An association of city leisure departments wants to sell soft-serve ice cream in museum foyers, sports halls and ticket halls where a staffed counter does not pay. It will tender for 150 unattended kiosks a year. Each is a robotic ice cream vending kiosk in which a six-axis arm prepares the cup as a show for the queue. The arm must be visible from the front and both sides, while outlets, stock and drips stay out of sight. A lit sign and a film screen draw people in.

One attendant, without tools, refills the stock, empties the waste and washes everything that the mix touches. Nobody may reach the arm under power; two independent channels must stop it. IEC 60335-2-75 applies. Sites are indoors, at 10 to 32 °C. Bids are compared on price and on repair with parts that any dealer stocks.

The maker builds vending machines. It has sheet-metal, welding, machining, electronics and assembly shops, and regular suppliers of castings, forgings, mouldings, extrusions, springs, glass, drives and refrigeration.

| Item | Target or limit |
|---|---|
| Doorway on the way in, sign removed | 1,000 x 2,100 mm |
| Space on site | 1,450 mm deep, 2,650 mm high |
| Dry mass | 400 kg at most |
| Supply | 220 V single phase, 2.8 kW, 16 A socket |
| Arm payload beyond the gripper | 1 kg |
| Cup | paper, 200 ml, rim 80, base 60, height 60 mm |
| Swirl above the rim | up to 70 mm |
| Stock between visits | 50 servings of 150 ml mix, two sauces |
| Pace | a cup within 60 s; 30 an hour |
| Height of screen and cup | 400 to 1,200 mm |
| Works cost | US$14,000 |

**Design reasoning**

**A show in front, a dairy behind**

The doorway fixes the width, so I take a body 900 mm wide and 1,170 deep. I split it with a white wall 510 mm behind the front. The arm works in a glazed chamber before the wall; freezer, cups and sauces stand behind it.

The cup must get past that wall. A powered shutter would need a motor, a seal and another interlock. I prefer a fixed slot, with the arm reaching under the wall on long hanging fingers. The wall ends at 880 mm and the deck lies at 760, which leaves 120. A cup of 60 with a swirl of 70 needs 130. Raising the wall would expose the outlets, so I cut an open chute in the deck instead. On its way out the cup dips into it, its rim coming down to 793; the swirl then tops out at 863 and passes with 17 mm to spare. The same chute takes drips and spoiled servings to a 15-litre bin.

**The arm**

I stand it at the front right. In the middle it would block the hatch. The cylinder's outlet lies 530 mm from its upright axis. An upper arm of 280 and a forearm of 260, with fingers that hold the cup 175 out, cover that with the elbow bent.

A complete bought arm would take too much of US$14,000. I build joints round bought frameless motors, strain wave reducers and brakes, in just two sizes: 150 W for J1 to J3 and 40 W for J4 to J6. The torques below rest on estimated link masses, with the tool hanging down and the full 1 kg at the cup.

- J1 is upright and carries no weight. About 1 kg m², and 0.4 more for its geared rotor, reach 180°/s in 0.1 s at 44 N m: over the rated 35.8, within the peak of 63.
- J2 needs about 22 N m at worst inside the chamber. Even another kilogram at 0.6 m adds only 5.9. Stretched level it would need about 36, just over its rating. The reducer's own rating is 31 N m at 2,000 rpm, so the chamber's 22 is the figure I rely on.
- J3 needs about 15 N m of the same 35.8.
- J4 has the cup 96 + 175 = 271 mm away: 2.7 N m, plus about 1.6 for the wrist and tool, against 5 rated.
- J5 holds 1 kg at 175 mm, 1.7 N m, against 5.
- J6 is upright; swinging 0.03 kg m² at 30 rad/s² takes 0.9 N m, its own geared rotor nearly 3 more, against 5.

The brakes hold 0.6 x 101 = 61 N m at the large joints and 15 at the small ones. Crossed roller bearings take the tilting load. The upper arm tube, 60 outside and 52 inside at its sockets, sees 7 MPa there at J2's peak of 63 N m, before the screw holes. Even tripled there it is far under the 97 MPa that 6061-T6 bears in fatigue, so the tubes are sized by spigots and cables.

Housings, elbow and foot are sand castings in A356. At 150 to 450 of each a year a die-casting tool would not pay, and milling from solid wastes most of the block. Cast spigots plug into bored sockets, a 3 mm pin clocks them and radial screws hold them. Cups, carriers and shafts are turned. The caps need bosses and thin walls, and at 450 of each size a simple mould is justified.

The gripper is bought. Its fingers are folded from 6 mm aluminium and close under the cup's rim, so the cup hangs there and no paper is squeezed.

**Ice cream that is ready before the order**

Freezing each portion to order would miss 60 s. I keep a cylinder of 96 bore and 296 length full of frozen mix: 2.1 litres gross, about ten portions. Above it a hopper takes 11 litres; 50 servings need 7.5. Thirty portions an hour ask for roughly 30 x 0.165 kg x 200 kJ/kg, or 275 W of cooling, to which the beater adds up to 660 W of heat while it runs. One 900 W compressor is to serve both, as a valve feeds the cylinder's coil while the beater runs and the hopper's jacket otherwise; its cooling output at 32 °C must be checked against these 935 W before release.

The beater's bought worm gearmotor gives 34 N m at 186 rpm, 0.66 kW. How stiff the mix gets has to be tried. Three springs of 12 N press each acetal scraper on the wall. A stepper lifts the draw valve against a spring of 110 N shut and 175 N open. Its rated 250 N leaves 75 for the seals, and without current the spring's 110 N must beat an estimated 75 of drag to shut the valve, which has to be tried.

Everything the mix wets is 304 stainless, acetal, silicone or food-grade rubber. Hand nuts and thumb screws free the door, piston and nozzle. The white panels hang on ledges and magnets, so they lift off and the 438 mm beater draws out forward into the chamber.

**Cabinet and access**

A bolted profile frame needs no welding jig, but its many joints can shift under an arm that works to taught positions. I weld 40 x 40 x 2 steel tube, which is also cheap. Skins, doors and walls are laser cut and folded, with no tooling to pay off. The arm stands on a 10 mm plate between two tubes of its own.

Eight side doors open the four bays. The glass is 5 mm toughened, bedded on tape and held by clips. The drip tray is vacuum formed in polystyrene, as its drafted shape needs only one raised tool. The sign, of aluminium and acrylic, comes off with four screws.

**Power, leads and stopping**

Compressor 900 W, beater 750, fan 45, the 24 V side 350 and the arm 600 make 2.65 kW. But 750 W is the beater's shaft power; at a motor efficiency of 80 % the sum is 2.83, or 12.9 A at unity power factor, before other losses. The electrics stand under the deck, roofed by a drip shield, and their leads have drip loops.

In the arm, loose PTFE cores run through the hollow joints with slack turns. J1, J2 and J3 have a feeder each and the wrist shares a fourth. All eight doors, the flap and four stop buttons act on a two-channel safety relay, which drops two contactors in series. These thirteen take 26 of its 32 inputs; the enabling grip takes two, the mode and reset switches one each, and the contactors' mirror contacts two.

**Building and servicing it**

The frame, skins and inner wall are welded and coated first. Electrics, compressor and condenser follow. The freezer is built aside, bolted in, piped and foamed. Then come the valve drive, window, hatch and screens, dispensers, arm, doors, rear panel, roof and sign. In the arm, boards and caps go on last, after the cores are drawn through; later a cap and its board come off without parting a joint, though the leads that pass through the board's hole must first be unplugged and drawn back.

**Check against the brief**

- Doorway: met, 909 mm over the door locks and about 1,905 high without sign and aerial.
- Space on site: met, about 1,275 deep over the order screen and 2,370 high.
- Mass: met by estimate, 330 kg. On a level floor that is about 83 kg a castor. Where two opposite corners carry nearly all, it is about 165, which is 15 too much for a common castor of 150. I therefore take a low heavy-duty one rated 200 kg. Moving the kiosk over sills is to be tested.
- Supply: missed with all at full load, 2.83 kW by the sum above. The controller must keep arm and beater from peaking together; the current at the real power factor is to be worked out, then tested.
- Payload: met by estimate at serving poses, with the tool hanging down. Missed with the arm stretched level, which the chamber prevents, and with the tool tilted level, where J4 and J5 could pass their rated 5 N m. Does the association need 1 kg in that pose? It would take a stronger J4 and J5, whose weight J2 and J3 must carry. At worst a sideways tilt asks J5 for about 5.3 N m: 3.7 for 1 kg at 382 mm and some 1.6 for the tool.
- Cup and swirl: met, with 17 mm under the wall.
- Sight: met for the arm, through three windows, and for outlets and stock behind the wall; missed for drips, as tray and chute reach 131 mm out before it and need a cover that clears the cup.
- Stock: met, 60 cups, 11 litres and two sauce bottles.
- Refilling and washing without tools: met for what comes out; cylinder, hopper, leak chamber and condensate pan are washed in place, which is to be tested.
- Arm out of reach under power: met in service by layout, as each of the eight doors and the flap has a two-channel switch. With the bin out a hand can reach up the chute, and the bays below the deck are open to each other, so the four lower doors need theirs as much as the upper ones; they stand on lugs on the middle posts. The reset is a key switch on the front, 690 mm up and under the window, so that the attendant can reset the arm with all doors shut and the chamber in sight, and a passer-by cannot. Missed in teach mode, where the arm runs slowly at an open door while the enabling grip is held: will the association allow that? If not, the arm must be taught with all doors shut. The two-channel stop itself is to be tested.
- Repair with dealers' parts: met for compressor, fan, power supplies, bearings and O-rings; missed for frameless motors and reducers, which specialists supply, and for boards, scrapers and castings, which come from us. Would the association accept these from our own stock of spares?
- Pace, heat and IEC 60335-2-75: to be tested.
- Heights: met; screen and hatch lie between 810 and 1,030, and the waiting cup between 766 and 826.
- Works cost: not costed; parts and hours must be priced before release. Own joints in two sizes, castings, welded tube and untooled sheet serve it.

Weak spots remain. The cup waits with its rim barely above the hatch sill, so a customer reaches in and down; users must try this. The elbow passes the front glass by only about 20 mm. One stop button is outside, on the front beside the reset switch, within a bystander's reach and with its own inputs on both channels of the safety relay. It leaves the beater running, without which the cylinder is not cooled; pranks with it may still cost sales. The foamed-in cylinder and hopper can only be replaced together. R404A is restricted in some markets, and another refrigerant would change compressor and valves; the association must name its markets.

**Open answers hold up the release**

The model that follows has no stronger J4 or J5, and no cover over the drips. The association's answers on payload, spares, teaching and markets hold up its release, as do the missing cover and the open sums on supply, cooling and cost.

design.py (build123d, millimetres) builds the pieces and their assembly, and ends with product, the parts list, where each made piece names the folder of its shop programs. Its other words: bodies: what moves as one, the first standing still; joins: how the copies of a body hold; joints: a tree, each at 0 in the pose drawn; stops: copies that meet at the end of a range; couples: gears, screws, belts and cables; springs: their two ends; cables: drawn only; order: each copy with the way it comes from, and how far; show: about six seconds of the product at work; yearly: how many are made in a year; spec: the ratings, loads, sizes and flows of such a product; drives: what moves each axis; tools: tool points with their payload; tolerances: datums, sizes and fits that matter, by piece. Part 1 of 6:

FILE: design.py
"""Robotic soft-serve kiosk: a welded cabinet on castors, a six-axis arm, a freezer and its dispensers."""

from math import asin, acos, atan2, cos, degrees, hypot, radians, sin, tan
from types import SimpleNamespace
from typing import NamedTuple

from build123d import *


# ---------------------------------------------------------------- cabinet
WIDTH, DEPTH, SKIRT_Z, TOP_Z = 900, 1170, 90, 1900
CORNER_R = 40
SHEET, PLATE = 1.5, 2
TUBE, TUBE_WALL, TUBE_R = 40, 2, 4
FLOOR_Z, DECK_Z = 100, 760
HALF = WIDTH / 2
POST_X = HALF - SHEET - TUBE / 2
INSIDE_X = POST_X - TUBE / 2
FRONT_POST_Y, MID_POST_Y, REAR_POST_Y = 80, 625, DEPTH - SHEET - TUBE / 2
FRONT_BAY, REAR_BAY = MID_POST_Y - FRONT_POST_Y - TUBE, REAR_POST_Y - MID_POST_Y - TUBE
LOW_RAIL_Z, WAIST_RAIL_Z, TOP_RAIL_Z = FLOOR_Z + TUBE / 2, 772, TOP_Z - TUBE / 2
UNDER_DECK_Z = DECK_Z - PLATE
DECK_RAIL_Z = UNDER_DECK_Z - TUBE / 2
BULKHEAD_Y = MID_POST_Y + TUBE / 2 - TUBE_R - SHEET
UNDER_RAIL_Z = TOP_Z - TUBE
GROMMET_D, SMALL_GROMMET_D = 24, 14
PILOT = 3.2  # for 4.2 tapping screws
SMALL_PILOT = 2.2  # for 2.9 tapping screws
ROOF_SCREW_X = (-330, -110, 110, 330)
REAR_SCREW_Z = (200, 600, 1000, 1400, 1800)
VENT, VENT_PITCH = (110, 12), (130, 30)
VENT_FIELDS = ((350, 12), (1060, 6))  # height and rows of each field in the rear panel
DUCT_GAP = 2  # round the condenser
AERIAL_AT, CORD_AT, PLUG_AT = (300, 860), (-340, 700), (-720, 1230, 0)
SHIELD_W, SHIELD_Z, SHIELD_LIP = 720, 505, 20  # the roof over the electrics
FLOOR_DRAINS = [(x, y) for x in (-385, 385) for y in (130, 480)]

CASTOR_X, CASTOR_Y = 395, (62, 1070)
PAD, PAD_T, CASTOR_BOLTS = 90, 10, 60
CASTOR_H, CASTOR_TOP, WHEEL_D, WHEEL_W, TRAIL = FLOOR_Z - PLATE - PAD_T, 3, 65, 30, 26

WINDOW_W, WINDOW_Z, WINDOW_R = 764, (822, 1812), 35
TONGUE_W, TONGUE_Z, TONGUE_R = 264, 1075, 25
GLASS, TAPE, GLASS_LAP, FRONT_LAP, TONGUE_GAP = 5, 2, 15, 20, 2
GLASS_CLIP, GLASS_CLIP_T, GLASS_STUD_L = 16, 2.5, 16
SILL_CLIP_X, HEAD_CLIP_X, SIDE_CLIP_SPAN = (-340, -165, 165, 340), (-340, 0, 340), 260

DOOR_DEPTH, DOOR_GAP, RAIL_GAP = 25, 2.5, 4
FRONT_DOOR_W, REAR_DOOR_W, UPPER_DOOR_H, LOWER_DOOR_H = 495, 471, 1060, 604
MULLION = 51  # from door to door
UPPER_DOOR_Z, LOWER_DOOR_Z = (WAIST_RAIL_Z + TOP_RAIL_Z) / 2, (LOW_RAIL_Z + WAIST_RAIL_Z) / 2
FRONT_HINGE_Y, REAR_HINGE_Y = MID_POST_Y - MULLION / 2 - FRONT_DOOR_W, MID_POST_Y + MULLION / 2 + REAR_DOOR_W
RETURN_Y = FRONT_HINGE_Y - DOOR_GAP
PIVOT_IN, PIVOT_DEEP, DOOR_SWING, DOOR_STOP_T = 33, 11, 110, 8
DOOR_TAIL = (21.5, 28)  # behind the pivot, where the stop bears on the flange: clear of the door's open corner
SIDE_WINDOW, SIDE_WINDOW_AT, SIDE_WINDOW_R = (405, 870), 252, 35
LOCK_IN, LOCK_SPAN, LOCK_D, LOCK_FLATS, CAM = 30, 966, 19, 16, 30
KEEPER, CAM_PLAY = (18, 50, 4), 0.6

# ---------------------------------------------------------------- sign
SIGN_RIM, SIGN_FACE, RIM_T = 35, 3, 1.5
SIGN = [  # x, z and radius of each corner, clockwise from the tip of the swirl
    (-48, 2385, 30), (0, 2328, 80), (58, 2292, 120), (100, 2238, 50), (129, 2214, 8), (146, 2264, 16), (200, 2266, 24),
    (221, 2192, 25), (274, 2162, 40), (291, 2116, 7), (318, 2166, 25), (385, 2170, 42), (410, 2100, 36), (364, 2068, 8),
    (428, 2050, 40), (450, 2005, 36), (414, 1962, 60), (394, 1856, 36), (318, 1872, 80), (232, 1912, 30), (205, 1901, 30),
    (116, 1906, 250), (-130, 1828, 220), (-212, 1840, 70), (-256, 1880, 25), (-302, 1872, 50), (-372, 1828, 42), (-414, 1850, 30),
    (-420, 1930, 80), (-457, 1972, 25), (-447, 2005, 25), (-460, 2045, 35), (-430, 2078, 8), (-462, 2110, 35), (-436, 2172, 40),
    (-372, 2168, 36), (-349, 2120, 7), (-326, 2160, 25), (-264, 2202, 18), (-256, 2272, 24), (-188, 2272, 22), (-167, 2200, 7),
    (-141, 2275, 35), (-103, 2301, 18), (-96, 2332, 25)]
RIM_SEAMS, RIM_GAP = (1, 21), 0.5  # the two lengths of the rim meet on the straights after these corners
STAY_X, STAY_H, STAY_L, STAY_FLANGE, STAY_BOLTS = (-230, 170), 280, 200, 30, (30, 170)
SIGN_STRIP_L, SIGN_STRIPS = 360, ((-195, 1955), (185, 1955), (-195, 2030), (185, 2030), (-30, 2105), (-30, 2175))
SIGN_LEAD = (0, 1925)

# ---------------------------------------------------------------- hatch and order screen
HATCH, HATCH_Z, HATCH_R = (184, 210), 925, 15
HATCH_FRAME_T, HATCH_FRAME_Z, HATCH_TAPE = 25, 776, 1
BEZEL, BEZEL_R, BEZEL_T = (228, 254), 32, 3
FLAP_Y = SHEET + HATCH_TAPE + HATCH_FRAME_T
FLAP_W, FLAP_T, FLAP_Z, FLAP_SWING = 196, 5, (812, 1043), 80
FLAP_PIN_D, FLAP_BACK, FLAP_PIN_Z, FLAP_STOP = 4, 10, 1052, 62  # the pin lies behind the flap's back; the stop meets it so far from the pin
FLAP_PIN_Y = FLAP_Y + FLAP_T + FLAP_BACK
FLAP_BRACKET_W, FLAP_SCREW_X, FLAP_SCREW_Z, BRACKET_SCREW_X, BRACKET_SCREW_Z = 205, 78, 1019, 116, (1006, 1050)
CLIP_T, CLIP_GROOVE = 0.6, 3.2  # DIN 6799
FLAP_WEIGHT, FLAP_WEIGHT_T = (19, 54), 6  # from and to behind the pin
HATCH_STUDS, HATCH_STUD_L = [(x, z) for x in (-120, 120) for z in (830, 975)], 35
SOLENOID_AT, SOLENOID_SCREWS, BOLT_THROW, FLAP_SWITCH_AT = (0, 794), 56, 8, (66, 800)

SCREEN_AT, SCREEN_LEAN = (255, -62, 887), 27
SCREEN_CASE, SCREEN_WINDOW, TOUCH_PANEL = (250, 172, 24), (218, 138), (234, 158, 19)
SCREEN_VESA = 75  # VESA 75, M4
SCREEN_STAND_T, DOUBLER = 3, (150, 40, 6)
STAND_FOOT_AT, STAND_W, STAND_BOLT_X, STAND_BOLT_Z, CASE_SCREW = -78, 180, 60, 786, (45, 11)

# ---------------------------------------------------------------- inner wall
WALL_Y, WALL_W, WALL_Z = 510, 830, 880
SERVICE_W, SERVICE_Z = 770, 1200  # the opening behind the two panels
FACING_DEPTH = 21.5
BAND, BAND_Z, BAND_RISE = (840, 122), 1302, 9  # the band's middle lies so far over its grilles, which leaves a shadow gap above the panels
GRILLE_X, GRILLE_D, GRILLE_PITCH, GRILLE_COUNT = 352, 8, (16, 17), (7, 5)
SPEAKER_D, SPEAKER_SCREWS = 62, 76
PANEL, PANEL_GAP, PULL_AT = (418, 349), 4, (-50, 1085)
MAGNET_D, MAGNET_AT, LEDGE_X = 16, ((399, 900), (399, 1214), (20, 1214)), (80, 340)
MONITOR_Z, PICTURE, MONITOR = 1633, (598, 336), (630, 370, 32)
SURROUND, SURROUND_R, SURROUND_T = (690, 440), 25, 15
MONITOR_VESA = 100  # VESA 100, M4
STRAP_H, STRAP_SCREW_X = 130, 334
SWITCH_AT, SENSOR_SCREWS, SENSOR_H, SWITCH_GAP = (586, 1700), 30, 11, 5
REAR_SWITCH_Y, LOWER_SWITCH_Z, SWITCH_LUG = 668, 370, (35, 50)
LIGHT, LIGHT_Z, LIGHT_L = (16, 12), 1325, (950, 760)
CLEANING_SLOT = (240, 395, 140)  # from x, to x, height
COVER_T, COVER_SCREWS = 3, [(230, 780), (230, 910), (390, 910)]
CUP_OPENING, CUP_OPENING_Z, MONITOR_OPENING, DRIVER_HOLE = (180, 540), 1300, (710, 386), 30

FREEZER_X, FREEZER_Z, FREEZER_Y = -60, 1000, 633  # the mouth of the cylinder
CYLINDER_D, CYLINDER_BORE, CYLINDER_L = 102, 96, 296
FRONT_PLATE, FRONT_PLATE_T = (160, -80, 200), 8  # width, bottom, top
STUDS, STUD_L = 116, 80
END_CUP, END_WALL, END_FLANGE, END_HUB = 10, 6, 40, (60, 14)
LEAK_D, WEEP_AT, WEEP_D, WEEP_BORE, WEEP_L = 40, 22, 10, 8, 60
BEATER_D, BEATER_NOSE, BEATER_L, BEATER_SQUARE = 25, (16, 12), 426, (18, 60)
SPIDER_AT, SPIDER_T, VANE_AT, VANE_PITCH = (20, 150, 290), 5, (55, 88, 121, 185, 218, 251), 35
SCRAPER_T, SCRAPER_ROOT, SCRAPER_SPAN, SCRAPER_RELIEF, SCRAPER_LAND = 8, 24, (4, 302), 30, 0.5
SCRAPER_SEAT, SCRAPER_GIVE, SCRAPER_LEAD_IN = 23, 2, 5
SCRAPER_PLAY = (0.8, 0.2, 0.8)  # to each side of a spider: the middle one places the blade, which shrinks and grows past the other two
SCRAPER_SPRING = {"wire": 0.7, "outer": 5, "active_coils": 9, "free_length": 16, "fitted_length": 12}  # 12 N each, three to a blade
COIL_TUBE, COIL_PITCH, COIL_TURNS, COIL_AT, COIL_TAIL = 8, 15, 12.5, 50, 80
STAND_T, FREEZER_STAND_W, FREEZER_FOOT, FREEZER_BOLT_X, FRONT_STAND_AT = 3, 220, 40, 90, 28
GEARMOTOR_BOLTS = 104
FEED_AT, FEED_D, FEED_BORE = 262, 22, 16
HOPPER_Z, HOPPER_D, HOPPER_H, HOPPER_R, HOPPER_T = 120, 300, 180, 30, 1.5
AIR_TUBE_H = 174  # it stands out of the mix, of which the hopper takes 11 litres
JACKET_T, JACKET_H, JACKET_INLET, JACKET_OUTLET = 3, 150, (-195, 0, 130), (-215, -60, 60)
JACKET_BRANCH, JACKET_PROBE = (-198, -60, 80), (227, 60)  # the probe: angle and height
LEVEL_PROBE_AT, LEVEL_PROBE_H, CYLINDER_PROBE_AT = (95, 0), 30, 255
FOAM, FOAM_NECK, FOAM_AT_BOLTS = 28, 70, (128, 45)  # thickness; diameter round the feed tube; diameter and length that leave the gearmotor's bolts free
PAN, PAN_AT, PAN_DRAIN_AT, PAN_DRAIN_D = (240, 344, 20), (FREEZER_X, 814), (FREEZER_X, 780), 16
FREEZER_DOOR, FREEZER_DOOR_T, FREEZER_DOOR_R = 144, 60, 14
VALVE_OUT, VALVE_D, VALVE_LIFT, PORT_D, PORT_Z = 40, 24, 28, 16, -34
VALVE_LEAD_IN, VALVE_LEAD_ANGLE = 1.5, 30  # at both mouths of the bore, for the piston's seals
PISTON_Z, PISTON_RINGS, PISTON_PIN_Z = (-54, 92), (-49, -10), 84
DOOR_SEAL = (106, 3.5)
NOZZLE, NOZZLE_SCREWS, NOZZLE_ROOM = (66, 36, 5), 48, 3
NOZZLE_Z = PISTON_Z[0] - 0.3  # the shut piston has swept the spout down to the star
ACTUATOR_Z, ACTUATOR_SCREWS, VALVE_BRACKET_W, VALVE_BOLTS = 190, 31, 90, (66, 150)  # NEMA 17
VALVE_SPRING = {"wire": 3, "outer": 31, "active_coils": 14, "free_length": 138, "fitted_length": 90}  # 110 N shut, 175 N open
DROPPER_AT, DROPPER_D, DROPPER_H, DROPPER_SCREWS = (280, 571, 925), 124, 42, 76
SCROLLS, SCROLL_PCD, SCROLL_D, SCROLL_PINION, SCROLL_GEAR_Z = 4, 96, 20.4, 12, (9.5, 13.5)
CUP_RIM, CUP_TOP, CUP_BASE, CUP_H, CUP_PITCH = 80, 75, 60, 60, 7  # 200 ml
CUP_TUBE = (90, 3, 405)
PUMP_AT, PUMP_SCREWS = ((-220, 1110), (-310, 1110)), 60
SAUCE_X, SAUCE_Z, SAUCE_PITCH, SAUCE_Y = 110, 945, 24, 593
BOTTLE_AT = ((-350, 760), (-350, 900))
BIN, BIN_AT = (400, 300, 170), (50, 470)  # Euro box, 15 litres
DRIP_TRAY = [(-150, 507, 22), (60, 507, 16), (60, 379, 22), (196, 379, 22), (196, 639, 22), (-150, 639, 22)]
DRIP_TRAY_H, DRIP_TRAY_T, TRAY_DRAFT = 15, 2, 8
CHUTE, CHUTE_AT, CHUTE_R, CHUTE_DEPTH, CHUTE_GAP = (104, 204), (128, 497), 20, 15, 2.5
CUP_SENSOR_AT, STOP_BUTTON_AT, DECK_STOPS = (FREEZER_X, 810), (-330, 1400), ((-370, 140), (330, 320))
RESET_AT, OUTER_STOP_AT = (-330, 690), (-250, 690)  # x and z on the front shell
MODE_SWITCH_AT, ENABLING_AT, BUTTON_HOLE = (-320, 210), (-200, 180), 22.5
COMPRESSOR_AT, COMPRESSOR_FEET, COMPRESSOR_H, COMPRESSOR_PORTS = (FREEZER_X + JACKET_BRANCH[0], 790), (170, 102), 240, ((0, 25), (0, -25))
CONDENSER_AT, CONDENSER, CONDENSER_FEET = (0, 1075), (560, 70, 420), 590
FAN, FAN_SCREWS, FAN_Z = 300, 270, 230
CONDENSER_INLET, DRIER_AT, DRIER_Z, PRESSURE_SWITCH_AT = (-160, 0), (-298, 0), (240, 340), (-220, 0)
COLD_VALVE_AT, COLD_VALVE_SCREWS, COLD_VALVE = (-215, 900), 86, (24, 70, 24)
COLD_VALVE_INLET, COLD_VALVE_OUTLETS, EXPANSION_VALVE_L = (0, 27), ((-25, 14), (0, 14)), 40
LIQUID_D, SUCTION_D, PIPE_WALL, PIPE_LAGGING = 6.35, 9.52, 0.7, 6  # 1/4 and 3/8 inch refrigeration tube
PIPE_BEND, PIPE_SOCKET, PIPE_PLAY = 20, 8, 0.1

# ---------------------------------------------------------------- electrics, all
ELECTRICS_AT, ELECTRICS, ELECTRICS_H = (0, 350), (660, 400), 20
ELECTRICS_SCREWS = (580, 430)
RAIL_L, RAIL_Y, RAIL_SCREW_X = 480, (-105, 105), (-200, 0, 200)  # EN 60715 top-hat rail, 35 x 7.5
RAIL_X, END_CLAMP = -86, (8, 45, 35)
PLATE_EARTH_AT = (-300, 0)
IO_BOARD, IO_BOARD_R, IO_BOARD_AT, BOARD_T = (160, 110), 3, (240, 0), 1.6
IO_SCREWS = [(x, y) for x in (-75, -25, 25, 75) for y in (-50, 50)]
IO_SOCKETS = {"supply": (-60, 46), "enable": (-40, 46), "pump 1": (-10, 46), "pump 2": (10, 46), "dropper": (40, 46), "valve": (60, 46),
              "computer": (-72, 12), "inverter": (-72, -12), "mix probe": (72, -12), "cup sensor": (72, 8),
              "chamber light": (-60, -46), "sign": (-40, -46), "hatch light": (-10, -46), "flap lock": (10, -46), "compressor": (40, -46)}

# ---------------------------------------------------------------- arm
ARM_AT, ARM_TURN = (295, 200), 140
SHOULDER_Z, UPPER_ARM, FOREARM = 960, 280, 260
ARM_PLATE = (134, 160, 10)
FOOT_D, FOOT_T, FOOT_BOLTS, FOOT_GAP = 130, 12, 110, 1.5
CUP_DEPTH, CUP_FLOOR, SPIGOT_L, RADIAL_AT, RADIALS = 12, 5, 11.5, 6, 6
CUP_RIM_Z = -13  # the rim of the output cup, from the housing's face
PLAY, LEAD_IN, SEAT_LEAD_IN, CAST_R = 0.04, 0.5, 0.8, 2.5
HAT_T, CARRIER_RIM, CAP_WALL, CAP_GAP = 3, 3, 2, 0.2
SHAFT_FLAT, FLAT_PLAY = 1.05, 0.1  # the depth of the rotor shaft's flats, and their room in the hubs
ROTOR_SHOULDER = (3, 2)  # over the collar, and long
KEY_D, KEY_L, KEY_AT, KEY_PROUD, KEY_SLOT = 3, 6, 3.5, 2.3, (3.05, 5.5)  # the pin that clocks each spigot in its socket

LARGE = SimpleNamespace(
    name="Large", od=88, length=96, cap=20, cap_r=17, port_z=44, cup_d=79, spigot=71, hollow=61, radial=(4, 8),
    unit_d=80, spline_d=60, spline_t=8, flex_d=44, roller_d=62, roller_w=14, outer_pcd=73, inner_pcd=53, screw=3, screws=8,
    reducer_screw=25, output_screw=20, brake_screw=20, cap_screw=10,
    shaft=20, collar=23, shaft_bore=14, tube=(12, 1), bearing=(32, 7, 23.8), stator=(60, 36, 20), rotor=(35, 18),
    chamber=78, pillar_pcd=69, pillar=26, brake=(56, 12), brake_pcd=46, ring_d=32, notch=14, band=2.5, passage=((50, 46), (29, 71), 16),
    wire=1.3, pin_pitch=2.5, phase_pitch=5, plug=6, sockets={"shaft": (-25, 0), "neck": (-5, -28), "motor": (-5, 29), "brake": (23, 0)})
SMALL = SimpleNamespace(
    name="Small", od=64, length=80, cap=16, cap_r=8, port_z=44, cup_d=55, spigot=49, hollow=41.5, radial=(3, 6),
    unit_d=56, spline_d=42, spline_t=6, flex_d=29, roller_d=43, roller_w=10, outer_pcd=50, inner_pcd=36.5, screw=2.5, screws=6,
    reducer_screw=20, output_screw=16, brake_screw=16, cap_screw=10,
    shaft=15, collar=17.5, shaft_bore=10, tube=(8, 0.5), bearing=(24, 5, 17.9), stator=(42, 26, 16), rotor=(25, 13),
    chamber=56, pillar_pcd=48, pillar=22, brake=(40, 10), brake_pcd=33, ring_d=26, notch=12, band=1, passage=((37, 39), (19, 57), 13),
    wire=1, pin_pitch=2, phase_pitch=2, plug=5, sockets={"shaft": (-17, 0), "neck": (-1.5, -20.5), "motor": (-3, 21), "brake": (17, 0)})
for j in (LARGE, SMALL):
    j.spline_z = CUP_RIM_Z + CUP_DEPTH + CUP_FLOOR
    j.roller_z = j.spline_z + j.spline_t
    j.hat_z = j.roller_z + j.roller_w + 1
    j.seat_z = j.hat_z + HAT_T
    j.front_z = j.seat_z + 1.5
    j.stator_z = j.front_z + j.bearing[1] + 3.5
    j.rotor_z = j.stator_z + (j.stator[2] - j.rotor[1]) / 2
    j.carrier_z = j.stator_z + j.stator[2] + 2
    j.brake_z = j.carrier_z + j.bearing[1] + 2
    j.board_z = j.carrier_z + CARRIER_RIM + j.pillar
    j.ring_z = j.board_z - 1.5
    j.shaft_z = j.ring_z - 2.5


class Port(NamedTuple):
    """The side neck of a housing: its outside, the distance of its shoulder from the axis, its spigot and bore, the blend and the radial screw."""
    d: float
    shoulder: float
    spigot: float
    hollow: float
    blend: float
    radial: tuple


SHOULDER_PORT = Port(LARGE.cup_d, 47, LARGE.spigot, LARGE.hollow, 2, LARGE.radial)
ARM_PORT = Port(60, 51, 52, 42, 6, LARGE.radial)
WRIST_PORT = Port(SMALL.cup_d, 39, SMALL.spigot, SMALL.hollow, 4, SMALL.radial)
ELBOW_PORT = WRIST_PORT._replace(shoulder=51, blend=3)
ELBOW_PORT_Z, ELBOW_L, ELBOW_R, ELBOW_WALL = 32, 68, 14, 5
UPPER_TUBE_L, FOREARM_TUBE_L = UPPER_ARM - 2 * ARM_PORT.shoulder, FOREARM - ELBOW_PORT.shoulder - WRIST_PORT.shoulder
FOOT_H = SHOULDER_Z - LARGE.port_z + CUP_RIM_Z - UNDER_DECK_Z
BAND_W, BAND_STRETCH = 11.5, 0.02
FLANGE_D, FLANGE_L, FLANGE_PCD, FLANGE_PILOT = 63, 25, 50, 31.5  # ISO 9409-1-50-4-M6
FLANGE_SOCKET_Z = 13
GRIPPER_D, GRIPPER_L, GRIPPER_FLANGE, GRIPPER_SCREWS_AT = 62, 68, 8, (7, 48)
JAW_Y, JAW_STROKE, JAW_PROUD, JAW_SCREWS = 16, (-4, 9), 3, 12
FINGER_BLOCK, FINGER_BLOCK_FRONT, FINGER_SCREWS = (40, 22, 20), 14, 10
FINGER_T, FINGER_W, FINGER_DROP, FINGER_KINK, CUP_OUT = 6, 20, 264, (150, 185, 12), 175
FINGER_DOWELS, JAW_DOWELS, DOWEL_D, DOWEL_L = 12, 10, 3, 10
FINGER_TOP = GRIPPER_L + JAW_PROUD

# ---------------------------------------------------------------- standard parts
PITCH = {2.5: 0.45, 3: 0.5, 4: 0.7, 6: 1, 8: 1.25}
CLEAR = {2.5: 2.9, 3: 3.4, 4: 4.5, 6: 6.6, 8: 9}
CAP_HEAD = {2.5: (4.5, 2), 3: (5.5, 2.5), 4: (7, 3), 6: (10, 5), 8: (13, 6)}  # across, key
SUNK_HEAD = {3: 6.72, 4: 8.96}
CLINCH_M6, STANDOFF_M3 = 8.7, 4.2
LOCK_WASHER = {4: (8, 4.3, 0.5), 6: (11, 6.4, 0.7), 8: (15, 8.4, 0.8)}  # DIN 6797: outside, bore, thickness
ON_BASE = (Align.CENTER, Align.CENTER, Align.MIN)


# ================================================================ sketches and features that many pieces share
class Holes(NamedTuple):
    """Like holes. Each place has its z pointing out of the metal; depth is the length of the full diameter."""
    places: list
    d: float
    depth: float
    tap: bool = False
    ream: bool = False
    sink: float = 0
    through: bool = False


def frame(origin=(0, 0, 0), z=(0, 0, 1), x=None):
    return Plane(origin=origin, z_dir=z, x_dir=x).location


def grid(dx, dy):
    return [(i * dx / 2, k * dy / 2) for k in (-1, 1) for i in (-1, 1)]


def polar(r, angle):
    return r * cos(radians(angle)), r * sin(radians(angle))


def circle(pcd, count, start=0):
    return [polar(pcd / 2, start + 360 * k / count) for k in range(count)]


def on_top(points, z):
    return [Pos(x, y, z) for x, y in points]


def underneath(points, z):
    return [Pos(x, y, z) * Rot(180, 0, 0) for x, y in points]


def radial(d, z, count=RADIALS):
    """Places round a cylinder, looking outward."""
    return [Rot(0, 0, 360 * k / count) * Pos(d / 2, 0, z) * Rot(0, 90, 0) for k in range(count)]


def outline(*corners):
    """A sketch through corners (x, y) or (x, y, radius)."""
    if sum(a[0] * b[1] - b[0] * a[1] for a, b in zip(corners, corners[1:] + corners[:1])) < 0:
        corners = corners[::-1]
    with BuildSketch() as sketch:
        Polygon(*[c[:2] for c in corners], align=None)
        for x, y, r in (c for c in corners if len(c) > 2):
            fillet(sketch.vertices().sort_by_distance((x, y, 0))[0], r)
    return sketch.sketch


def half_section(*corners):
    """Half of a round piece, from corners (diameter, z) or (diameter, z, radius)."""
    return Plane.XZ * outline(*[(c[0] / 2, *c[1:]) for c in corners])


def fold(points, t, r=None):
    """The section of a bent sheet: one face runs through the points, and the metal lies to their left."""
    r = r or t
    ways = [(Vector(b) - Vector(a)).normalized() for a, b in zip(points, points[1:])]
    near, far = [], []
    for k, point in enumerate(points):
        before, after = ways[max(k - 1, 0)], ways[min(k, len(ways) - 1)]
        turn = before.cross(after).Z
        across = Vector(point) + Vector(0, 0, 1).cross(before + after) * (t / (1 + before.dot(after)))
        near.append((*point, r + t * (turn > 0)) if abs(turn) > 1e-6 else point)
        far.append((across.X, across.Y, r + t * (turn < 0)) if abs(turn) > 1e-6 else (across.X, across.Y))
    return outline(*near, *far[::-1])


def tray(w, h, depth, t=SHEET):
    """Feature: a face on z = 0 with four flanges folded up."""
    for plane, across, along in ((Plane.XZ, w, h), (Plane.YZ, h, w)):
        extrude(plane * fold([(-across / 2, depth), (-across / 2, 0), (across / 2, 0), (across / 2, depth)], t), along / 2 - 2 * t, both=True)


def block(x, y, z, mode=Mode.ADD):
    """Feature: a box between the limits x, y and z."""
    with Locations((min(x), min(y), min(z))):
        Box(abs(x[1] - x[0]), abs(y[1] - y[0]), abs(z[1] - z[0]), align=Align.MIN, mode=mode)


def rod(d, z0, z1, places=((0, 0, 0),), mode=Mode.ADD):
    """Feature: a cylinder from z0 to z1 at each place."""
    with Locations(*places), Locations((0, 0, min(z0, z1))):
        Cylinder(d / 2, abs(z1 - z0), align=ON_BASE, mode=mode)


def bore(d, z0, z1, places=((0, 0, 0),)):
    rod(d, z0, z1, places, Mode.SUBTRACT)


def drill(*groups):
    """Feature: drilled, tapped, reamed and countersunk holes. Blind ones end in the drill's point."""
    for h in groups:
        core, end = (h.d - PITCH[h.d], h.depth + 2 * PITCH[h.d]) if h.tap else (h.d, h.depth)
        mouth = [(0, 1), (h.sink + 2, 1), (h.d, (h.d - h.sink) / 2)] if h.sink else [(0, 1), (h.d, 1)]
        step = [(core, -h.depth), (core, -end)] if h.tap else []
        floor = [(0, -h.depth)] if h.through else [*step, (0, -end - 0.3 * core)]
        tool = Solid.revolve(half_section(*mouth, (h.d, -h.depth), *floor).face(), 360, Axis.Z)
        add([place * tool for place in h.places], mode=Mode.SUBTRACT)


def make_turned(profile, *holes):
    with BuildPart() as piece:
        revolve(half_section(*profile), Axis.Z)
        drill(*holes)
    return piece.part


def make_ring(outside, inside, z0, z1):
    with BuildPart() as piece:
        rod(outside, z0, z1)
        bore(inside, z0, z1)
    return piece.part


def make_spring(spring):
    return make_ring(spring["outer"], spring["outer"] - 2 * spring["wire"], 0, spring["fitted_length"])


def make_o_ring(inside, cord):
    with BuildPart() as piece:
        Torus((inside + cord) / 2, cord / 2)
    return piece.part


def hexagon(across_flats, z0, z1, mode=Mode.ADD):
    with BuildSketch(Plane.XY.offset(z0)) as sketch:
        RegularPolygon(across_flats / 2, 6, major_radius=False)
    extrude(sketch.sketch.moved(Location()), z1 - z0, mode=mode)


def make_cap_screw(d, length):
    head, key = CAP_HEAD[d]
    with BuildPart() as piece:
        revolve(half_section((0, -length), (d, -length), (d, 0), (head, 0), (head, 0.9 * d), (0.9 * head, d), (0, d)), Axis.Z)
        hexagon(key, 0.45 * d, d, Mode.SUBTRACT)
    return piece.part


def make_sunk_screw(d, length):
    with BuildPart() as piece:
        revolve(half_section((0, -length), (d, -length), (d, (d - SUNK_HEAD[d]) / 2), (SUNK_HEAD[d], 0), (0, 0)), Axis.Z)
        hexagon(0.63 * d, -0.44 * d, 0, Mode.SUBTRACT)
    return piece.part


def make_button_screw(d, length):
    with BuildPart() as piece:
        revolve(half_section((0, -length), (d, -length), (d, 0), (1.8 * d, 0), (1.8 * d, 0.15 * d), (0.8 * d, 0.55 * d), (0, 0.55 * d)), Axis.Z)
        hexagon(0.63 * d, 0.2 * d, 0.55 * d, Mode.SUBTRACT)
    return piece.part


def make_tapping_screw(d, length):
    with BuildPart() as piece:
        revolve(half_section((0, -length), (0.2 * d, -length), (d, 0.8 * d - length), (d, 0), (1.9 * d, 0), (1.9 * d, 0.48 * d), (1.24 * d, 0.83 * d), (0, 0.83 * d)), Axis.Z)
        for x, y in ((0.5 * d, 0.12 * d), (0.12 * d, 0.5 * d)):
            block((-x, x), (-y, y), (0.4 * d, d), Mode.SUBTRACT)
    return piece.part


def make_hex_bolt(length):
    with BuildPart() as piece:
        hexagon(13, 0, 5.3)
        rod(8, -length, 0)
    return piece.part


def make_nut(d, across_flats, height):
    with BuildPart() as piece:
        hexagon(across_flats, 0, height)
        bore(d, 0, height)
    return piece.part


def make_lock_nut():
    with BuildPart() as piece:
        hexagon(7, 0, 3.2)
        rod(6.6, 3.2, 5)
        bore(4, 0, 5)
    return piece.part


def make_lock_washer(d):
    outside, inside, t = LOCK_WASHER[d]
    return make_ring(outside, inside, 0, t)


def make_clinch_nut():
    return make_turned([(6, -0.9), (CLINCH_M6, -0.9), (CLINCH_M6, 0), (11, 0), (11, 4), (6, 4)])


# ================================================================ frame
CROSS_L = 2 * INSIDE_X
REAR_POST_HOLES = Holes([frame((0, TUBE / 2, z - FLOOR_Z), (0, 1, 0)) for z in REAR_SCREW_Z], PILOT, TUBE_WALL + 1, through=True)
ROOF_RAIL_HOLES = Holes([frame((0, TUBE / 2, INSIDE_X + x), (0, 1, 0)) for x in ROOF_SCREW_X], PILOT, TUBE_WALL + 1, through=True)
FRONT_PIVOT, REAR_PIVOT = FRONT_HINGE_Y + PIVOT_IN - FRONT_POST_Y - TUBE / 2, REAR_POST_Y - TUBE / 2 - REAR_HINGE_Y + PIVOT_IN
BUSH_D, BUSH_FLANGE = 8, 3


def pivot_holes(along):
    """Seats of the door bushes, in the top and bottom wall of a side rail."""
    return Holes([frame((HALF - PIVOT_DEEP - POST_X, s * TUBE / 2, along), (0, s, 0)) for s in (1, -1)], BUSH_D, TUBE_WALL + 1, ream=True, through=True)


def make_frame_tube(length, *holes):
    with BuildPart() as piece:
        with BuildSketch():
            RectangleRounded(TUBE, TUBE, TUBE_R)
            RectangleRounded(TUBE - 2 * TUBE_WALL, TUBE - 2 * TUBE_WALL, TUBE_R - TUBE_WALL, mode=Mode.SUBTRACT)
        extrude(amount=length)
        drill(*holes)
    return piece.part


def make_post():
    return make_frame_tube(TOP_Z - FLOOR_Z)


def make_rear_post():
    return make_frame_tube(TOP_Z - FLOOR_Z, REAR_POST_HOLES)


def make_cross_rail():
    return make_frame_tube(CROSS_L)


def make_roof_rail():
    return make_frame_tube(CROSS_L, ROOF_RAIL_HOLES)


def make_front_side_rail():
    return make_frame_tube(FRONT_BAY, pivot_holes(FRONT_PIVOT))


def make_rear_side_rail():
    return make_frame_tube(REAR_BAY, pivot_holes(REAR_PIVOT))


def make_arm_bearer():
    return make_frame_tube(FRONT_BAY)


def make_shelf_bearer():
    return make_frame_tube(REAR_BAY)


def shifted(at, points):
    return [(at[0] + x, at[1] + y) for x, y in points]


ELECTRICS_FEET = shifted(ELECTRICS_AT, grid(*ELECTRICS_SCREWS))
COMPRESSOR_BOLTS = shifted(COMPRESSOR_AT, grid(*COMPRESSOR_FEET))
CONDENSER_SCREWS = shifted(CONDENSER_AT, grid(CONDENSER_FEET, 40))
EARTH_AT = (-370, 560)


def make_floor():
    x, r = HALF - SHEET, CORNER_R - SHEET
    with BuildPart() as piece:
        with BuildSketch():
            add(outline((-x, SHEET, r), (x, SHEET, r), (x, DEPTH - SHEET), (-x, DEPTH - SHEET)))
            for points, d in ((ELECTRICS_FEET + CONDENSER_SCREWS, PILOT), (COMPRESSOR_BOLTS + [EARTH_AT], CLINCH_M6), ([CORD_AT], 20.5), (FLOOR_DRAINS, 10)):
                with Locations(*points):
                    Circle(d / 2, mode=Mode.SUBTRACT)
            with Locations((200, 835)), GridLocations(*VENT_PITCH, 3, 12):  # the condenser's air comes in here
                SlotOverall(*VENT, mode=Mode.SUBTRACT)
        extrude(amount=PLATE)
    return piece.part


CASTOR_PAD_HOLES = Holes(on_top(grid(CASTOR_BOLTS, CASTOR_BOLTS), PAD_T), 8, PAD_T, tap=True, through=True)


def make_castor_pad(drilled=True):
    with BuildPart() as piece:
        with BuildSketch():
            RectangleRounded(PAD, PAD, 15)
        extrude(amount=PAD_T)
        if drilled:
            drill(CASTOR_PAD_HOLES)
    return piece.part


FOOT_BOLT_AT, FOOT_DOWEL_AT = circle(FOOT_BOLTS, 4, 45), circle(FOOT_BOLTS, 2)
ARM_PLATE_HOLES = (Holes(on_top(FOOT_BOLT_AT, ARM_PLATE[2]), 8, ARM_PLATE[2], tap=True, through=True),
                   Holes(on_top(FOOT_DOWEL_AT, ARM_PLATE[2]), 6, ARM_PLATE[2], ream=True, through=True))


def make_arm_plate(drilled=True):
    with BuildPart() as piece:
        with BuildSketch():
            Rectangle(*ARM_PLATE[:2])
            Circle(20, mode=Mode.SUBTRACT)
        extrude(amount=ARM_PLATE[2])
        if drilled:
            drill(*ARM_PLATE_HOLES)
    return piece.part


DECK_GROMMETS = ((-385, 30), (255, 30), (-385, 570))  # lights and hatch, order screen, inner wall


def make_deck():
    x, r, y = HALF - SHEET, CORNER_R - SHEET, FRONT_POST_Y - TUBE / 2
    with BuildPart() as piece:
        with BuildSketch():
            add(outline((-x, SHEET, r), (x, SHEET, r), (x, y), (INSIDE_X, y), (INSIDE_X, BULKHEAD_Y), (-INSIDE_X, BULKHEAD_Y), (-INSIDE_X, y), (-x, y)))
            with Locations(ARM_AT):
                Circle(FOOT_D / 2 + FOOT_GAP, mode=Mode.SUBTRACT)
            with Locations(CHUTE_AT):
                RectangleRounded(CHUTE[0] + 2 * CHUTE_GAP, CHUTE[1] + 2 * CHUTE_GAP, CHUTE_R + CHUTE_GAP, mode=Mode.SUBTRACT)
            for points, d in ((DECK_GROMMETS, GROMMET_D), (DECK_STOPS, BUTTON_HOLE)):
                with Locations(*points):
                    Circle(d / 2, mode=Mode.SUBTRACT)
        extrude(amount=PLATE)
    return piece.part


SHIELD = Pos(0, (FRONT_POST_Y + MID_POST_Y) / 2, SHIELD_Z) * Rot(180, 0, 0)


def make_drip_shield():
    """It carries the waste bin, and sheds what comes through the deck to both sides of the electrics."""
    with BuildPart() as piece:
        tray(SHIELD_W, FRONT_BAY, SHIELD_LIP)
        bore(BUTTON_HOLE, -SHEET, 0, [SHIELD.inverse() * at for at in on_top([MODE_SWITCH_AT], SHIELD_Z)])
    return piece.part


FREEZER_FEET = [(FREEZER_X + s * FREEZER_BOLT_X, FREEZER_Y + z) for z in (FRONT_STAND_AT + 25, CYLINDER_L + END_FLANGE - 25) for s in (-1, 1)]
DISCHARGE_AT, SUCTION_AT = shifted(COMPRESSOR_AT, COMPRESSOR_PORTS)
HOT_GAS_AT, LIQUID_AT = shifted(CONDENSER_AT, [CONDENSER_INLET, DRIER_AT])
SHELF_GROMMETS = ((-250, 690), LIQUID_AT, (130, 925), (180, 700), (-240, 820), (-370, 675), (370, 675))  # pumps and sensors, liquid pipe, gearmotor, dispensers, refrigerant valve, rear door switches
COLD_VALVE_HOLES = [(0, s * COLD_VALVE_SCREWS / 2) for s in (-1, 1)]


def make_shelf():
    with BuildPart() as piece:
        with BuildSketch():
            add(outline((-INSIDE_X, BULKHEAD_Y + SHEET), (INSIDE_X, BULKHEAD_Y + SHEET), (INSIDE_X, DEPTH - 5), (-INSIDE_X, DEPTH - 5)))
            for points, d in ((FREEZER_FEET, CLINCH_M6), (SHELF_GROMMETS, GROMMET_D), (shifted(COLD_VALVE_AT, COLD_VALVE_HOLES), PILOT),
                              ([SUCTION_AT], 22), ([PAN_DRAIN_AT], PAN_DRAIN_D + 1)):
                with Locations(*points):
                    Circle(d / 2, mode=Mode.SUBTRACT)
        extrude(amount=PLATE)
    return piece.part


def make_keeper():
    with BuildPart() as piece:
        w, h, t = KEEPER
        extrude(outline((0, -h / 2), (w, -h / 2, 3), (w, h / 2, 3), (0, h / 2)), t)
    return piece.part


def make_switch_lug():
    """It stands on the back or front of a middle post, and carries the switch of a rear or lower door, which lies on the origin."""
    (w, h), root = SWITCH_LUG, MID_POST_Y + TUBE / 2 - REAR_SWITCH_Y
    with BuildPart() as piece:
        extrude(outline((root, -h / 2), (root + w, -h / 2, 3), (root + w, h / 2, 3), (root, h / 2)), -PLATE)
        bore(SMALL_PILOT, -PLATE, 0, SENSOR_HOLES)
        bore(8, -PLATE, 0)
    return piece.part


def make_door_stop():
    """A lug on the rail behind the shut door, which the tail of the open door's flange meets. The origin lies on the pivot, x points to the lock and y inward."""
    flange = DOOR_DEPTH - PIVOT_DEEP
    near, far = [(Rot(0, 0, -DOOR_SWING) * Pos(-tail, flange)).position for tail in DOOR_TAIL]
    with BuildPart() as piece:
        extrude(outline((near.X, near.Y), (near.X + 25, near.Y), (near.X + 25, far.Y), (far.X, far.Y)), DOOR_STOP_T)
    return piece.part


DOUBLER_HOLES = Holes(on_top([(s * STAND_BOLT_X, STAND_BOLT_Z) for s in (-1, 1)], DOUBLER[2]), 6, DOUBLER[2], tap=True, through=True)


def make_screen_doubler(drilled=True):
    """It stands on the deck behind the shell, and takes the order screen's screws."""
    w, h, t = DOUBLER
    with BuildPart() as piece:
        with BuildSketch():
            add(outline((-w / 2, DECK_Z), (w / 2, DECK_Z), (w / 2, DECK_Z + h, 5), (-w / 2, DECK_Z + h, 5)))
            with Locations((0, STAND_BOLT_Z + h / 2)):
                SlotCenterToCenter(h, SMALL_GROMMET_D + 8, rotation=90, mode=Mode.SUBTRACT)
        extrude(amount=t)
        if drilled:
            drill(DOUBLER_HOLES)
    return piece.part


# ================================================================ skin
def window_outline(grow=0, tongue=None):
    """The front window round the tongue that carries the hatch."""
    tongue = grow if tongue is None else tongue
    x, (z0, z1), t = WINDOW_W / 2 + grow, (WINDOW_Z[0] - grow, WINDOW_Z[1] + grow), TONGUE_W / 2 - tongue
    right = [(t, TONGUE_Z - tongue, TONGUE_R - tongue), (t, z0, 20), (x, z0, WINDOW_R + grow), (x, z1, WINDOW_R + grow)]
    return outline(*right, *[(-c[0], *c[1:]) for c in right[::-1]])


SCREEN_BOLTS = [(SCREEN_AT[0] + s * STAND_BOLT_X, STAND_BOLT_Z) for s in (-1, 1)]


def make_front_shell():
    with BuildPart() as piece:
        extrude(Pos(0, 0, SKIRT_Z) * fold([(-HALF, RETURN_Y), (-HALF, 0), (HALF, 0), (HALF, RETURN_Y)], SHEET, CORNER_R - SHEET), TOP_Z - SKIRT_Z)
        with BuildSketch(Plane.XZ):
            add(window_outline())
            with Locations((0, HATCH_Z)):
                RectangleRounded(*HATCH, HATCH_R)
            with Locations(*SCREEN_BOLTS):
                Circle(7.5 / 2)
            with Locations(RESET_AT, OUTER_STOP_AT):
                Circle(BUTTON_HOLE / 2)
            with Locations((SCREEN_AT[0], STAND_BOLT_Z)):
                Circle(SMALL_GROMMET_D / 2)
        extrude(amount=-SHEET, mode=Mode.SUBTRACT)
    return piece.part


def make_side_skin():
    with BuildPart() as piece:
        with BuildSketch():
            add(outline((RETURN_Y, SKIRT_Z), (DEPTH, SKIRT_Z), (DEPTH, TOP_Z), (RETURN_Y, TOP_Z)))
            for y, w in ((FRONT_HINGE_Y + FRONT_DOOR_W / 2, FRONT_DOOR_W), (REAR_HINGE_Y - REAR_DOOR_W / 2, REAR_DOOR_W)):
                for z, h in ((UPPER_DOOR_Z, UPPER_DOOR_H), (LOWER_DOOR_Z, LOWER_DOOR_H)):
                    with Locations((y, z)):
                        Rectangle(w + 2 * DOOR_GAP, h + 2 * DOOR_GAP, mode=Mode.SUBTRACT)
        extrude(amount=SHEET)
    return piece.part


ROOF_SCREWS = [(x, y) for y in (FRONT_POST_Y, MID_POST_Y, REAR_POST_Y) for x in ROOF_SCREW_X]
STAY_BOLT_AT = [(x + 18, y) for x in STAY_X for y in STAY_BOLTS]
SIGN_GROMMET = (0, 670)


def make_roof():
    with BuildPart() as piece:
        with BuildSketch():
            add(outline((-HALF, 0, CORNER_R), (HALF, 0, CORNER_R), (HALF, DEPTH), (-HALF, DEPTH)))
            for points, d in ((ROOF_SCREWS, 4.8), (STAY_BOLT_AT, CLINCH_M6), ([AERIAL_AT, SIGN_GROMMET], GROMMET_D)):
                with Locations(*points):
                    Circle(d / 2, mode=Mode.SUBTRACT)
        extrude(amount=SHEET)
    return piece.part


REAR_SCREWS = [(s * POST_X, z) for s in (-1, 1) for z in REAR_SCREW_Z]


def make_rear_panel():
    x = HALF - SHEET - 0.5
    with BuildPart() as piece:
        with BuildSketch():
            add(outline((-x, SKIRT_Z), (x, SKIRT_Z), (x, TOP_Z - 0.5), (-x, TOP_Z - 0.5)))
            with Locations(*REAR_SCREWS):
                Circle(2.4, mode=Mode.SUBTRACT)
            for z, rows in VENT_FIELDS:
                with Locations((0, z)), GridLocations(*VENT_PITCH, 4, rows):
                    SlotOverall(*VENT, mode=Mode.SUBTRACT)
        extrude(amount=SHEET)
    return piece.part


def make_air_duct():
    """A hood on the rear panel that keeps the condenser's warm air from coming back in."""
    x, low, top = CONDENSER[0] / 2 + DUCT_GAP, FLOOR_Z + TUBE + DUCT_GAP, FLOOR_Z + CONDENSER[2] + DUCT_GAP + SHEET
    with BuildPart() as piece:
        extrude(fold([(-x, low), (-x, top), (x, top), (x, low)], SHEET), DEPTH - SHEET - CONDENSER_AT[1] - CONDENSER[1] / 2 - DUCT_GAP)
    return piece.part


def make_front_pane():
    with BuildPart() as piece:
        extrude(window_outline(FRONT_LAP, -TONGUE_GAP), GLASS)
    return piece.part


def make_front_tape():
    with BuildPart() as piece:
        with BuildSketch():
            add(window_outline(FRONT_LAP, -TONGUE_GAP))
            add(window_outline(1, 1), mode=Mode.SUBTRACT)
            with Locations((0, WINDOW_Z[0])):
                Rectangle(TONGUE_W + 50, 100, mode=Mode.SUBTRACT)
        extrude(amount=TAPE)
    return piece.part


def make_tongue_bead():
    """It seals the gap between the glass and the hatch frame, and steadies the tongue."""
    with BuildPart() as piece:
        with BuildSketch():
            for gap, mode in ((TONGUE_GAP, Mode.ADD), (0, Mode.SUBTRACT)):
                x, z, r = TONGUE_W / 2 + gap, TONGUE_Z + gap, TONGUE_R + gap
                add(outline((-x, WINDOW_Z[0]), (x, WINDOW_Z[0]), (x, z, r), (-x, z, r)), mode=mode)
        extrude(amount=GLASS)
    return piece.part


def make_glass_clip():
    """Its foot stands on the sheet round a stud and bears the pane's edge; its lip reaches over the pane toward +y."""
    half, top = GLASS_CLIP / 2, TAPE + GLASS + GLASS_CLIP_T
    with BuildPart() as piece:
        extrude(Plane.YZ * outline((-half, 0), (half, 0), (half, TAPE + GLASS), (GLASS_CLIP, TAPE + GLASS), (GLASS_CLIP, top, 2), (-half, top, 2)), half, both=True)
        bore(6, 0, 1.5)
        bore(CLEAR[4], 0, top)
    return piece.part


def make_weld_stud(length):
    return make_turned([(0, 0), (5.5, 0), (5.5, 0.8), (4, 0.8), (4, length), (0, length)])


def make_grommet(wall, d=GROMMET_D):
    return make_turned([(2 * d / 3, -4), (d - 2, -4), (1.1 * d, 0), (d, 0), (d, wall), (1.25 * d, wall), (1.25 * d, wall + 3), (2 * d / 3, wall + 3)])


# ================================================================ doors: the outer face on z = 0, the hinge edge at -x
def lock_places(w, h):
    return [(w / 2 - LOCK_IN, y) for y in ((-LOCK_SPAN / 2, LOCK_SPAN / 2) if h == UPPER_DOOR_H else (0,))]


def pivot_places(w, h):
    """On the inside of the top and bottom flange, looking into the door."""
    return [frame((PIVOT_IN - w / 2, s * (h / 2 - SHEET), PIVOT_DEEP), (0, -s, 0)) for s in (-1, 1)]


SIDE_PANE_AT = (SIDE_WINDOW_AT - FRONT_DOOR_W / 2, 0)


def make_door(w, h, window=False):
    with BuildPart() as piece:
        tray(w, h, DOOR_DEPTH)
        with BuildSketch():
            with Locations(*lock_places(w, h)):
                Circle(LOCK_D / 2 + 0.1)
            with Locations((w / 2 - LOCK_IN, 0)):
                Rectangle(LOCK_FLATS + 0.2, h, mode=Mode.INTERSECT)
            if window:
                with Locations(SIDE_PANE_AT):
                    RectangleRounded(*SIDE_WINDOW, SIDE_WINDOW_R)
        extrude(amount=SHEET, mode=Mode.SUBTRACT)
        bore(CLINCH_M6, -SHEET, 0, pivot_places(w, h))
    return piece.part


def make_window_door():
    return make_door(FRONT_DOOR_W, UPPER_DOOR_H, window=True)


def make_upper_rear_door():
    return make_door(REAR_DOOR_W, UPPER_DOOR_H)


def make_lower_front_door():
    return make_door(FRONT_DOOR_W, LOWER_DOOR_H)


def make_lower_rear_door():
    return make_door(REAR_DOOR_W, LOWER_DOOR_H)


def make_side_pane(thickness=GLASS, rim_only=False):
    with BuildPart() as piece:
        with BuildSketch():
            RectangleRounded(SIDE_WINDOW[0] + 2 * GLASS_LAP, SIDE_WINDOW[1] + 2 * GLASS_LAP, SIDE_WINDOW_R + GLASS_LAP)
            if rim_only:
                RectangleRounded(SIDE_WINDOW[0] + 2, SIDE_WINDOW[1] + 2, SIDE_WINDOW_R + 1, mode=Mode.SUBTRACT)
        extrude(amount=thickness)
    return piece.part


def make_side_tape():
    return make_side_pane(TAPE, rim_only=True)


CAM_Z = DOOR_DEPTH + KEEPER[2] + CAM_PLAY
CAM_T, CAM_SEAT, LOCK_HEAD = 3, (8, 6), 21.5  # the cam sits on two flats of the plug


def make_lock_barrel():
    """Its bored head lies outside in the bezel, and its nut inside the door."""
    with BuildPart() as piece:
        rod(LOCK_D, -2, CAM_Z - 0.2)
        block((-LOCK_FLATS / 2, LOCK_FLATS / 2), (-LOCK_D, LOCK_D), (-2, CAM_Z), Mode.INTERSECT)
        rod(LOCK_HEAD, -4.5, -2)
        bore(12.1, -4.5, CAM_Z)
        bore(14.1, -4.5, -2.5)
    return piece.part


def make_lock_plug():
    d, flats = CAM_SEAT
    with BuildPart() as piece:
        rod(d, CAM_Z, CAM_Z + CAM_T - 0.2)
        block((-d, d), (-flats / 2, flats / 2), (CAM_Z, CAM_Z + CAM_T), Mode.INTERSECT)
        rod(12, -4.5, CAM_Z)
        rod(14, -4.5, -2.6)
        block((-0.8, 0.8), (-4, 4), (-4.5, 4), Mode.SUBTRACT)
        bore(4, CAM_Z - 7, CAM_Z + CAM_T)
    return piece.part

def make_lock_cam():
    d, flats = CAM_SEAT
    with BuildPart() as piece:
        extrude(Pos(0, 0, CAM_Z) * outline((-9, -9, 8), (CAM, -9, 4), (CAM, 9, 4), (-9, 9, 8)), CAM_T)
        with BuildSketch(Plane.XY.offset(CAM_Z)):
            Circle(d / 2 + 0.05)
            Rectangle(2 * d, flats + 0.1, mode=Mode.INTERSECT)
        extrude(amount=CAM_T, mode=Mode.SUBTRACT)
    return piece.part


def make_lock_bezel():
    return make_turned([(LOCK_D + 0.2, 0), (27, 0), (27, -1.5), (22.5, -4.5), (LOCK_HEAD + 0.2, -4.5), (LOCK_HEAD + 0.2, -2), (LOCK_D + 0.2, -2)])


def make_pivot_screw():
    with BuildPart() as piece:
        revolve(half_section((0, -15), (4.8, -15), (4.8, -5.4), (6, -5.4), (6, 0), (10, 0), (10, 4), (0, 4)), Axis.Z)
        hexagon(4, 1.5, 4, Mode.SUBTRACT)
    return piece.part


def make_pivot_bush():
    return make_turned([(5, -4), (BUSH_D + 0.03, -4), (BUSH_D + 0.03, 0), (11, 0), (11, BUSH_FLANGE), (5, BUSH_FLANGE)])


# ================================================================ castors: the top of the plate on z = 0
AXLE = (0, -TRAIL, WHEEL_D / 2 - CASTOR_H)


def make_castor_plate():
    with BuildPart() as piece:
        with BuildSketch():
            RectangleRounded(80, 80, 10)
            with Locations(*grid(CASTOR_BOLTS, CASTOR_BOLTS)):
                Circle(CLEAR[8] / 2, mode=Mode.SUBTRACT)
        extrude(amount=-CASTOR_TOP)
        rod(48, -10, -CASTOR_TOP)
        rod(14, -14.2, -10)
        rod(22, -17, -14.2)
    return piece.part


def make_castor_fork():
    x, (_, y, z) = WHEEL_W / 2 + 1, AXLE
    with BuildPart() as piece:
        with BuildSketch(Plane.YZ):
            add(outline((24, -10.1), (-26, -10.1), (y - 14, z + 6, 10), (y - 6, z - 12, 8), (y + 12, z - 10, 10), (24, -24, 10)))
        extrude(amount=x + 3, both=True)
        block((-x, x), (-60, 60), (-14, -CASTOR_H), Mode.SUBTRACT)
        rod(50, -14, -10.1)
        bore(14.1, -15, -10)
        rod(8, -x - 3, x + 3, [frame(AXLE, (1, 0, 0))])
        for s in (-1, 1):
            rod(14, x + 3, x + 8, [frame(AXLE, (s, 0, 0))])
        block((x + 3, x + 5.5), (y - 24, y + 24), (z, z + 10))  # the brake's rocker
        for s in (-1, 1):
            block((x + 3, x + 14), (y + s * 12, y + s * 24), (z + 7.5, z + 10))
    return piece.part


def make_castor_wheel():
    w = WHEEL_W / 2
    return make_turned([(8.1, -w), (22, -w), (26, 3 - w), (44, 3 - w), (48, -w), (WHEEL_D, -w, 6), (WHEEL_D, w, 6), (48, w), (44, w - 3), (26, w - 3), (22, w), (8.1, w)])


# ================================================================ sign: drawn as seen from the front
def sign_corners(inset):
    """The corners of the sign's outline, moved inward."""
    corners = []
    for a, b, c in zip(SIGN[-1:] + SIGN[:-1], SIGN, SIGN[1:] + SIGN[:1]):
        before, after = (Vector(b[:2]) - Vector(a[:2])).normalized(), (Vector(c[:2]) - Vector(b[:2])).normalized()
        at = Vector(b[:2]) + (before + after).cross(Vector(0, 0, 1)) * (inset / (1 + before.dot(after)))
        corners.append((at.X, at.Y, b[2] + (inset if before.cross(after).Z > 0 else -inset)))
    return corners


def rim_seam(k):
    """On the middle of the straight after a corner, with x along it."""
    a, b = Vector(SIGN[k][:2]), Vector(SIGN[k + 1][:2])
    return frame((a + b) / 2, x=b - a)


def make_sign_back():
    with BuildPart() as piece:
        with BuildSketch():
            add(outline(*SIGN))
            with Locations(SIGN_LEAD):
                Circle(SMALL_GROMMET_D / 2, mode=Mode.SUBTRACT)
        extrude(amount=PLATE)
    return piece.part


def make_sign_rims():
    """The left and the right length."""
    with BuildPart() as piece:
        with BuildSketch():
            add(outline(*SIGN))
            add(outline(*sign_corners(RIM_T)), mode=Mode.SUBTRACT)
            with Locations(*map(rim_seam, RIM_SEAMS)):
                Rectangle(RIM_GAP, 10, mode=Mode.SUBTRACT)
        extrude(amount=SIGN_RIM)
    return piece.solids().sort_by(Axis.X)


def make_left_sign_rim():
    return make_sign_rims()[0]


def make_right_sign_rim():
    return make_sign_rims()[1]


def make_sign_face():
    with BuildPart() as piece:
        extrude(outline(*SIGN), SIGN_FACE)
    return piece.part
